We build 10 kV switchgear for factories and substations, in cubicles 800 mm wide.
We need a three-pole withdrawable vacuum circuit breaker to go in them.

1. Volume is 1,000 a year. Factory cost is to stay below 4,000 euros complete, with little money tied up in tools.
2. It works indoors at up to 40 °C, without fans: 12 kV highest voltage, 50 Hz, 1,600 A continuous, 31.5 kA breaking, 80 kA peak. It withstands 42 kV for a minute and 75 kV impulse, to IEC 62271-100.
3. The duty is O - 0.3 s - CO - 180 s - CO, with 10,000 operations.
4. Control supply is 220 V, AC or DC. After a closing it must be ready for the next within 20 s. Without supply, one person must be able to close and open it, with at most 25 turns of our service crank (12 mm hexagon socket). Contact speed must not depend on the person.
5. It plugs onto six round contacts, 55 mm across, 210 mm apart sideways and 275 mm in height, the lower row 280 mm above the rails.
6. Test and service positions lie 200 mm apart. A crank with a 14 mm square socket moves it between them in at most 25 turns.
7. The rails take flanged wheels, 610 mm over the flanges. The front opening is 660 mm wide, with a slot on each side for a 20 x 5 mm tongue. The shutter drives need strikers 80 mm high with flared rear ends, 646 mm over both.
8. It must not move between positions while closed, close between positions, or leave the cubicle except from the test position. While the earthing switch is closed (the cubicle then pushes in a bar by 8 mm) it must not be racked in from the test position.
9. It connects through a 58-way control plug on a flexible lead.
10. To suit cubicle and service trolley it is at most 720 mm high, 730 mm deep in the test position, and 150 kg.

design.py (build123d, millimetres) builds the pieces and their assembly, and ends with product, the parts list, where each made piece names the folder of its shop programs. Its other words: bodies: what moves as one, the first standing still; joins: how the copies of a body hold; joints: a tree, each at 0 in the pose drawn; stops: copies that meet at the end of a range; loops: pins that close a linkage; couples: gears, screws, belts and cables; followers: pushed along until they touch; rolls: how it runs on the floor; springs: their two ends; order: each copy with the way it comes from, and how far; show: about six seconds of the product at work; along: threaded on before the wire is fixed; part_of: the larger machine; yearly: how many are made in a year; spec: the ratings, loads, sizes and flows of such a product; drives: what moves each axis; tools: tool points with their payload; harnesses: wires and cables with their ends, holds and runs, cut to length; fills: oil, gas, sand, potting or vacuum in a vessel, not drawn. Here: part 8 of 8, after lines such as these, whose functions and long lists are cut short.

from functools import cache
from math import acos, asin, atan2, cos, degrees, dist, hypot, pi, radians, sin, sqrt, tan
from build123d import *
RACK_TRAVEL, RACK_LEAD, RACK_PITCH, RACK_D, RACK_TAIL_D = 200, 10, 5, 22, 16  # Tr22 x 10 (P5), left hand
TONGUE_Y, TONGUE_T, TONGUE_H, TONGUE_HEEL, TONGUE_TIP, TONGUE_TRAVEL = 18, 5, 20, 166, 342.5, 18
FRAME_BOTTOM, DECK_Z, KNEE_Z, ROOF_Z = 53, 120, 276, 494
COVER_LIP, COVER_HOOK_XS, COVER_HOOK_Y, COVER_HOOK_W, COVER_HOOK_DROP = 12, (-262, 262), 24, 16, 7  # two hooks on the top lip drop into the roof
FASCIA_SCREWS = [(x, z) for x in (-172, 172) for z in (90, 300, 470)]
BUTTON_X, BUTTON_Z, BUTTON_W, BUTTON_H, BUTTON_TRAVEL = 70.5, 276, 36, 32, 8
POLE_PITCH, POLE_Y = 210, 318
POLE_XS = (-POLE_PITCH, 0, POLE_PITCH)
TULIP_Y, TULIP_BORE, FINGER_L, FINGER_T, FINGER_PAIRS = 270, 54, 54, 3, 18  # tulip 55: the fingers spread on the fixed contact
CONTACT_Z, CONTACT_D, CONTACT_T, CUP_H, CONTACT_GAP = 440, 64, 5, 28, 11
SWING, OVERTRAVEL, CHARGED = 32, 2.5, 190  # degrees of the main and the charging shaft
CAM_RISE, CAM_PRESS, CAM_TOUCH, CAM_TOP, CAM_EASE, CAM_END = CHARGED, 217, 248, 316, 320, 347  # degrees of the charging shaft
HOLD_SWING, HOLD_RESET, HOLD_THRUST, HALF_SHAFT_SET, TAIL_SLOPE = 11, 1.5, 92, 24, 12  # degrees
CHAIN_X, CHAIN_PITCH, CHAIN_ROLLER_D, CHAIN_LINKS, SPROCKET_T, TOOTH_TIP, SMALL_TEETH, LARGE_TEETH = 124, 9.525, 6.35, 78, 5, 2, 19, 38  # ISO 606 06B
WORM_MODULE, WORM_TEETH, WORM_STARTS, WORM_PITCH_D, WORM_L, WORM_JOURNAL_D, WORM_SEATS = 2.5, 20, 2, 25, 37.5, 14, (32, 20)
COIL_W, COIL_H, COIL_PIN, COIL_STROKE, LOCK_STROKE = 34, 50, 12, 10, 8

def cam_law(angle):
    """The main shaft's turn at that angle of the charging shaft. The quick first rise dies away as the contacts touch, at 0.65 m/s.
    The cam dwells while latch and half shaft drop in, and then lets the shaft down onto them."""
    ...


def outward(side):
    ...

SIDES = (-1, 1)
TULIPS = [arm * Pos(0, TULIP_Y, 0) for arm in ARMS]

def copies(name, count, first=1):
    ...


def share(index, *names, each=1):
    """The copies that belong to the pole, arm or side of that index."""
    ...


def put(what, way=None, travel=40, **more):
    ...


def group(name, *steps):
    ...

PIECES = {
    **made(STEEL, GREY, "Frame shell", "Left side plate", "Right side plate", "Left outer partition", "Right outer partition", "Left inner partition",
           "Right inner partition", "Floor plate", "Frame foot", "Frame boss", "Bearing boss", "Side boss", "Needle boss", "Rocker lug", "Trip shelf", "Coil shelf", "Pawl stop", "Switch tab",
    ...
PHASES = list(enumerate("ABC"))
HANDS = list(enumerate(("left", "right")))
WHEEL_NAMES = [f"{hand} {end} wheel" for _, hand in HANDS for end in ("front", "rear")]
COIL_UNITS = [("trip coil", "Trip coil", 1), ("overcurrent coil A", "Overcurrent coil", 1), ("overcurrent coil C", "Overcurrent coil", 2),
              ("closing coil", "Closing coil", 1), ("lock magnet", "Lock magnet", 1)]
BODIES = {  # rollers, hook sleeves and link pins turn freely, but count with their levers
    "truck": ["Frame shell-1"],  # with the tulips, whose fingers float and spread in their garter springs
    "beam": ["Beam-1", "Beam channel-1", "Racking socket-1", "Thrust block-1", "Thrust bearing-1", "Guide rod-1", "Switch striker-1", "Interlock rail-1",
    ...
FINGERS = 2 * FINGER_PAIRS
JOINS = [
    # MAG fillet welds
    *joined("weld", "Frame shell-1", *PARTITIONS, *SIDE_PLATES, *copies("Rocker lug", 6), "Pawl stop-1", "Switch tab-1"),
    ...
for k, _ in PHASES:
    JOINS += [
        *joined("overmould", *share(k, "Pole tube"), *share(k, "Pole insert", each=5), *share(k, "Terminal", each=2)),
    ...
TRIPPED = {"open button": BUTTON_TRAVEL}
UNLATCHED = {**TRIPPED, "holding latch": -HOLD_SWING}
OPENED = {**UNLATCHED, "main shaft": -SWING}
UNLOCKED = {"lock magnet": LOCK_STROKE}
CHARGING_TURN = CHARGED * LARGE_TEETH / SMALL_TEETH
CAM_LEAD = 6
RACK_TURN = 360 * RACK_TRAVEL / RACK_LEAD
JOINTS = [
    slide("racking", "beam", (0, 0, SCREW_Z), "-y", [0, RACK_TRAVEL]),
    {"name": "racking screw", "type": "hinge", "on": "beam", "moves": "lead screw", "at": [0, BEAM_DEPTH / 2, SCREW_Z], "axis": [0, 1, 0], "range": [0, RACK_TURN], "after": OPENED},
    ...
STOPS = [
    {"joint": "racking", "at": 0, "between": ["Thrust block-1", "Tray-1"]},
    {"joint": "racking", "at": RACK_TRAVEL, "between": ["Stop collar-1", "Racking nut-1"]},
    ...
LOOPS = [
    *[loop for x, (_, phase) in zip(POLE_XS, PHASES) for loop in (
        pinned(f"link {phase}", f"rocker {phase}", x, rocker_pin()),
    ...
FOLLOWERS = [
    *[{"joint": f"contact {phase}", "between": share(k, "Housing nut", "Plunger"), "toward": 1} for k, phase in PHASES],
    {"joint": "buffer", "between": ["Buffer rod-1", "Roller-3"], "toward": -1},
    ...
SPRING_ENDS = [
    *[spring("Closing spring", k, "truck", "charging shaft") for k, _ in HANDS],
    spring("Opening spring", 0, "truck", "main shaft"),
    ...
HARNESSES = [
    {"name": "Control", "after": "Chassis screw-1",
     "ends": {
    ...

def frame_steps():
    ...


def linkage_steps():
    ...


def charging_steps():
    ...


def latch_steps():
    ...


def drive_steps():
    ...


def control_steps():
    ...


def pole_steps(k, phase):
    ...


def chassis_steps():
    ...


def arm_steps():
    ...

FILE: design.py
def cover_steps():
    return [
        *[step for k, hand in HANDS for way in [outward(SIDES[k])] for step in (
            put(share(k, "Shutter spacer", each=2), way), put([*share(k, "Shutter bracket"), f"{hand.title()} guard-1"], way),
            put(share(k, "Shutter washer", "Guard washer", each=2), way), put(share(k, "Shutter spring washer", each=2), way), put(share(k, "Shutter screw", "Guard screw", each=2), way))],
        put("Shield-1", "z", 160), put(copies("Guard washer", 2, 5), [[0, 0, 12], [0, 40, 0]]), put(copies("Guard screw", 2, 5), [[0, 0, 14], [0, 40, 0]]),
        put("Plug lock bracket-1", "z", 160), put(copies("Shield screw", 4), "y", 50), put(copies("Shield washer", 4), "-y", 16), put(copies("Shield nut", 4), "-y", 16),
        group("cover", put("Cover-1"), put("Fascia-1", "-y"), put(copies("Fascia screw", len(FASCIA_SCREWS)), "y")),
        put("@cover", [[0, 0, COVER_HOOK_DROP + 1], [0, -40, 0]], turn={"at": [0, COVER_HOOK_Y + 2, ROOF_Z], "axis": [1, 0, 0], "angle": -5}),
        put(copies("Cover washer", 2), "-y"), put(copies("Cover screw", 2), "-y"),
    ]


product = {
    "name": "Withdrawable vacuum circuit breaker, 10 kV 1600 A",
    "yearly": 1000,
    "part_of": "switchgear cubicle",
    "pieces": PIECES,
    "bodies": BODIES,
    "joins": JOINS,
    "joints": JOINTS,
    "stops": STOPS,
    "loops": LOOPS,
    "couples": [
        {"follows": "racking", "drive": "racking screw", "ratio": RACK_LEAD / 360, "between": ["Racking nut-1", "Lead screw-1"], "left": True, "starts": 2},
        {"follows": "hand charging", "drive": "charging", "ratio": WORM_TEETH / WORM_STARTS, "between": ["Worm-1", "Worm wheel-1"]},  # the worm drives, and only when it is cranked
        {"follows": "large sprocket", "drive": "charging", "between": ["Large sprocket-1", "Small sprocket-1"], "ratio": SMALL_TEETH / LARGE_TEETH, "belt": "Chain-1"},
    ],
    "followers": FOLLOWERS,
    "springs": SPRING_ENDS,
    "rolls": {"along": [0, 1, 0], "wheels": [[name, f"Wheel-{k + 1}"] for k, name in enumerate(WHEEL_NAMES)]},
    "drives": [
        {"joint": "charging", "by": ["Gear motor-1", "Motor shaft-1"], "rated": 40, "peak": 60, "speed": 48, "brake": False},
        *[{"joint": name, "by": [f"{piece}-{k}", f"{piece} plunger-{k}"], "rated": force, "peak": force, "speed": 500, "brake": False}
          for (name, piece, k), force in zip(COIL_UNITS, (80, 50, 50, 80, 4))],
    ],
    # Main circuit, 10 kV 1600 A a pole: tulip, arm, terminal, upper bracket, fixed stem, contacts, moving stem, clamp, flexible link, lower bracket, terminal, arm, tulip.
    # Earth: cubicle's contact, earth strip, tray, chassis screws, frame; cover, shield and guards by their screws, on seats that are masked from the powder.
    # Control supply, 220 V DC or AC, fused at 4 A in the cubicle: control plug, harness Control, a switch, the board with a varistor for each circuit, harness Coils, the load.
    #   Charge switch's break contact and gear motor (0.3 A); auxiliary make contact and trip coil (1 A); either position switch and lock magnet (20 mA);
    #   charge switch's make contact, lock magnet's contact, auxiliary break contact, anti-pump relay and closing coil (1 A).
    # Signals to the cubicle, free of potential: test position, service position, springs charged, and seven wafers of the auxiliary switch.
    # Current transformers of the cubicle, 5 A: control plug, harness Control, overcurrent coils. Its earth wire ends on the earth stud.
    "harnesses": HARNESSES,
    "fills": [{"in": f"Envelope-{k + 1}", "of": "vacuum", "litres": 0.8} for k, _ in PHASES],
    "tools": [{"on": f"Moving stem-{k + 1}", "at": [x, POLE_Y, CONTACT_Z], "payload_kg": 0} for k, x in enumerate(POLE_XS)],  # the contacts carry no load; they press with 3100 N
    "order": [*frame_steps(), *linkage_steps(), *[step for k, phase in PHASES for step in pole_steps(k, phase)], *charging_steps(), *latch_steps(), *control_steps(), *drive_steps(),
              *chassis_steps(), *arm_steps(), *cover_steps()],
    "show": [
        *[{"move": {f"{hand} handle": travel for _, hand in HANDS}, "seconds": 0.3} for travel in (TONGUE_TRAVEL, 0)],
        {"move": {"trip coil": COIL_STROKE}, "seconds": 0.1},
        {"move": {"holding latch": -HOLD_SWING}, "seconds": 0.1},
        {"move": {"main shaft": -SWING}, "seconds": 0.3},
        {"move": {"racking screw": RACK_TURN, "roll": RACK_TRAVEL}, "seconds": 1.7, "steady": True},
        {"move": {"charging": CHARGING_TURN, **UNLOCKED}, "seconds": 1.1, "steady": True},
        {"move": {"close button": BUTTON_TRAVEL}, "seconds": 0.3},
        *[{"move": {"closing stroke": angle - CHARGED, "main shaft": cam_law(min(angle + CAM_LEAD, CAM_TOP))}, "seconds": 0.1, "steady": True} for angle in range(CHARGED + 17, 361, 17)],
        {"move": {"holding latch": 0, "close button": 0}, "seconds": 0.1},
        {"move": {"trip coil": 0, "main shaft": 0}, "seconds": 0.2},
        {"move": TRIPPED, "seconds": 0.3},
        {"move": UNLATCHED, "seconds": 0.1},
        {"move": OPENED, "seconds": 0.3},
    ],
    "spec": {
        "grams": 138000,
        "size": [685, 655, 652],
        "work": [{"drive": "main shaft", "by": "spring", "out": "contact B", "travel": CONTACT_GAP},
                 {"drive": "racking screw", "by": "arm", "out": "racking", "travel": RACK_TRAVEL}],
        "volts": 10000, "amps": 1600, "hz": 50, "ka": 31.5, "bil_kv": 75, "watts_lost": 350, "cooling": "AN",
        "mates": [[f"Tulip finger-{k * FINGERS + 1}", "tulip 55", list((tulip * Pos(0, FINGER_L / 2, 0)).position), [0, 1, 0]] for k, tulip in enumerate(TULIPS)],
        "swap": {"pull": [0, -1, 0], "grip": "Handle-1", "release": "left handle", "live": False, "tools": True},  # both handles are drawn inward
    },
}
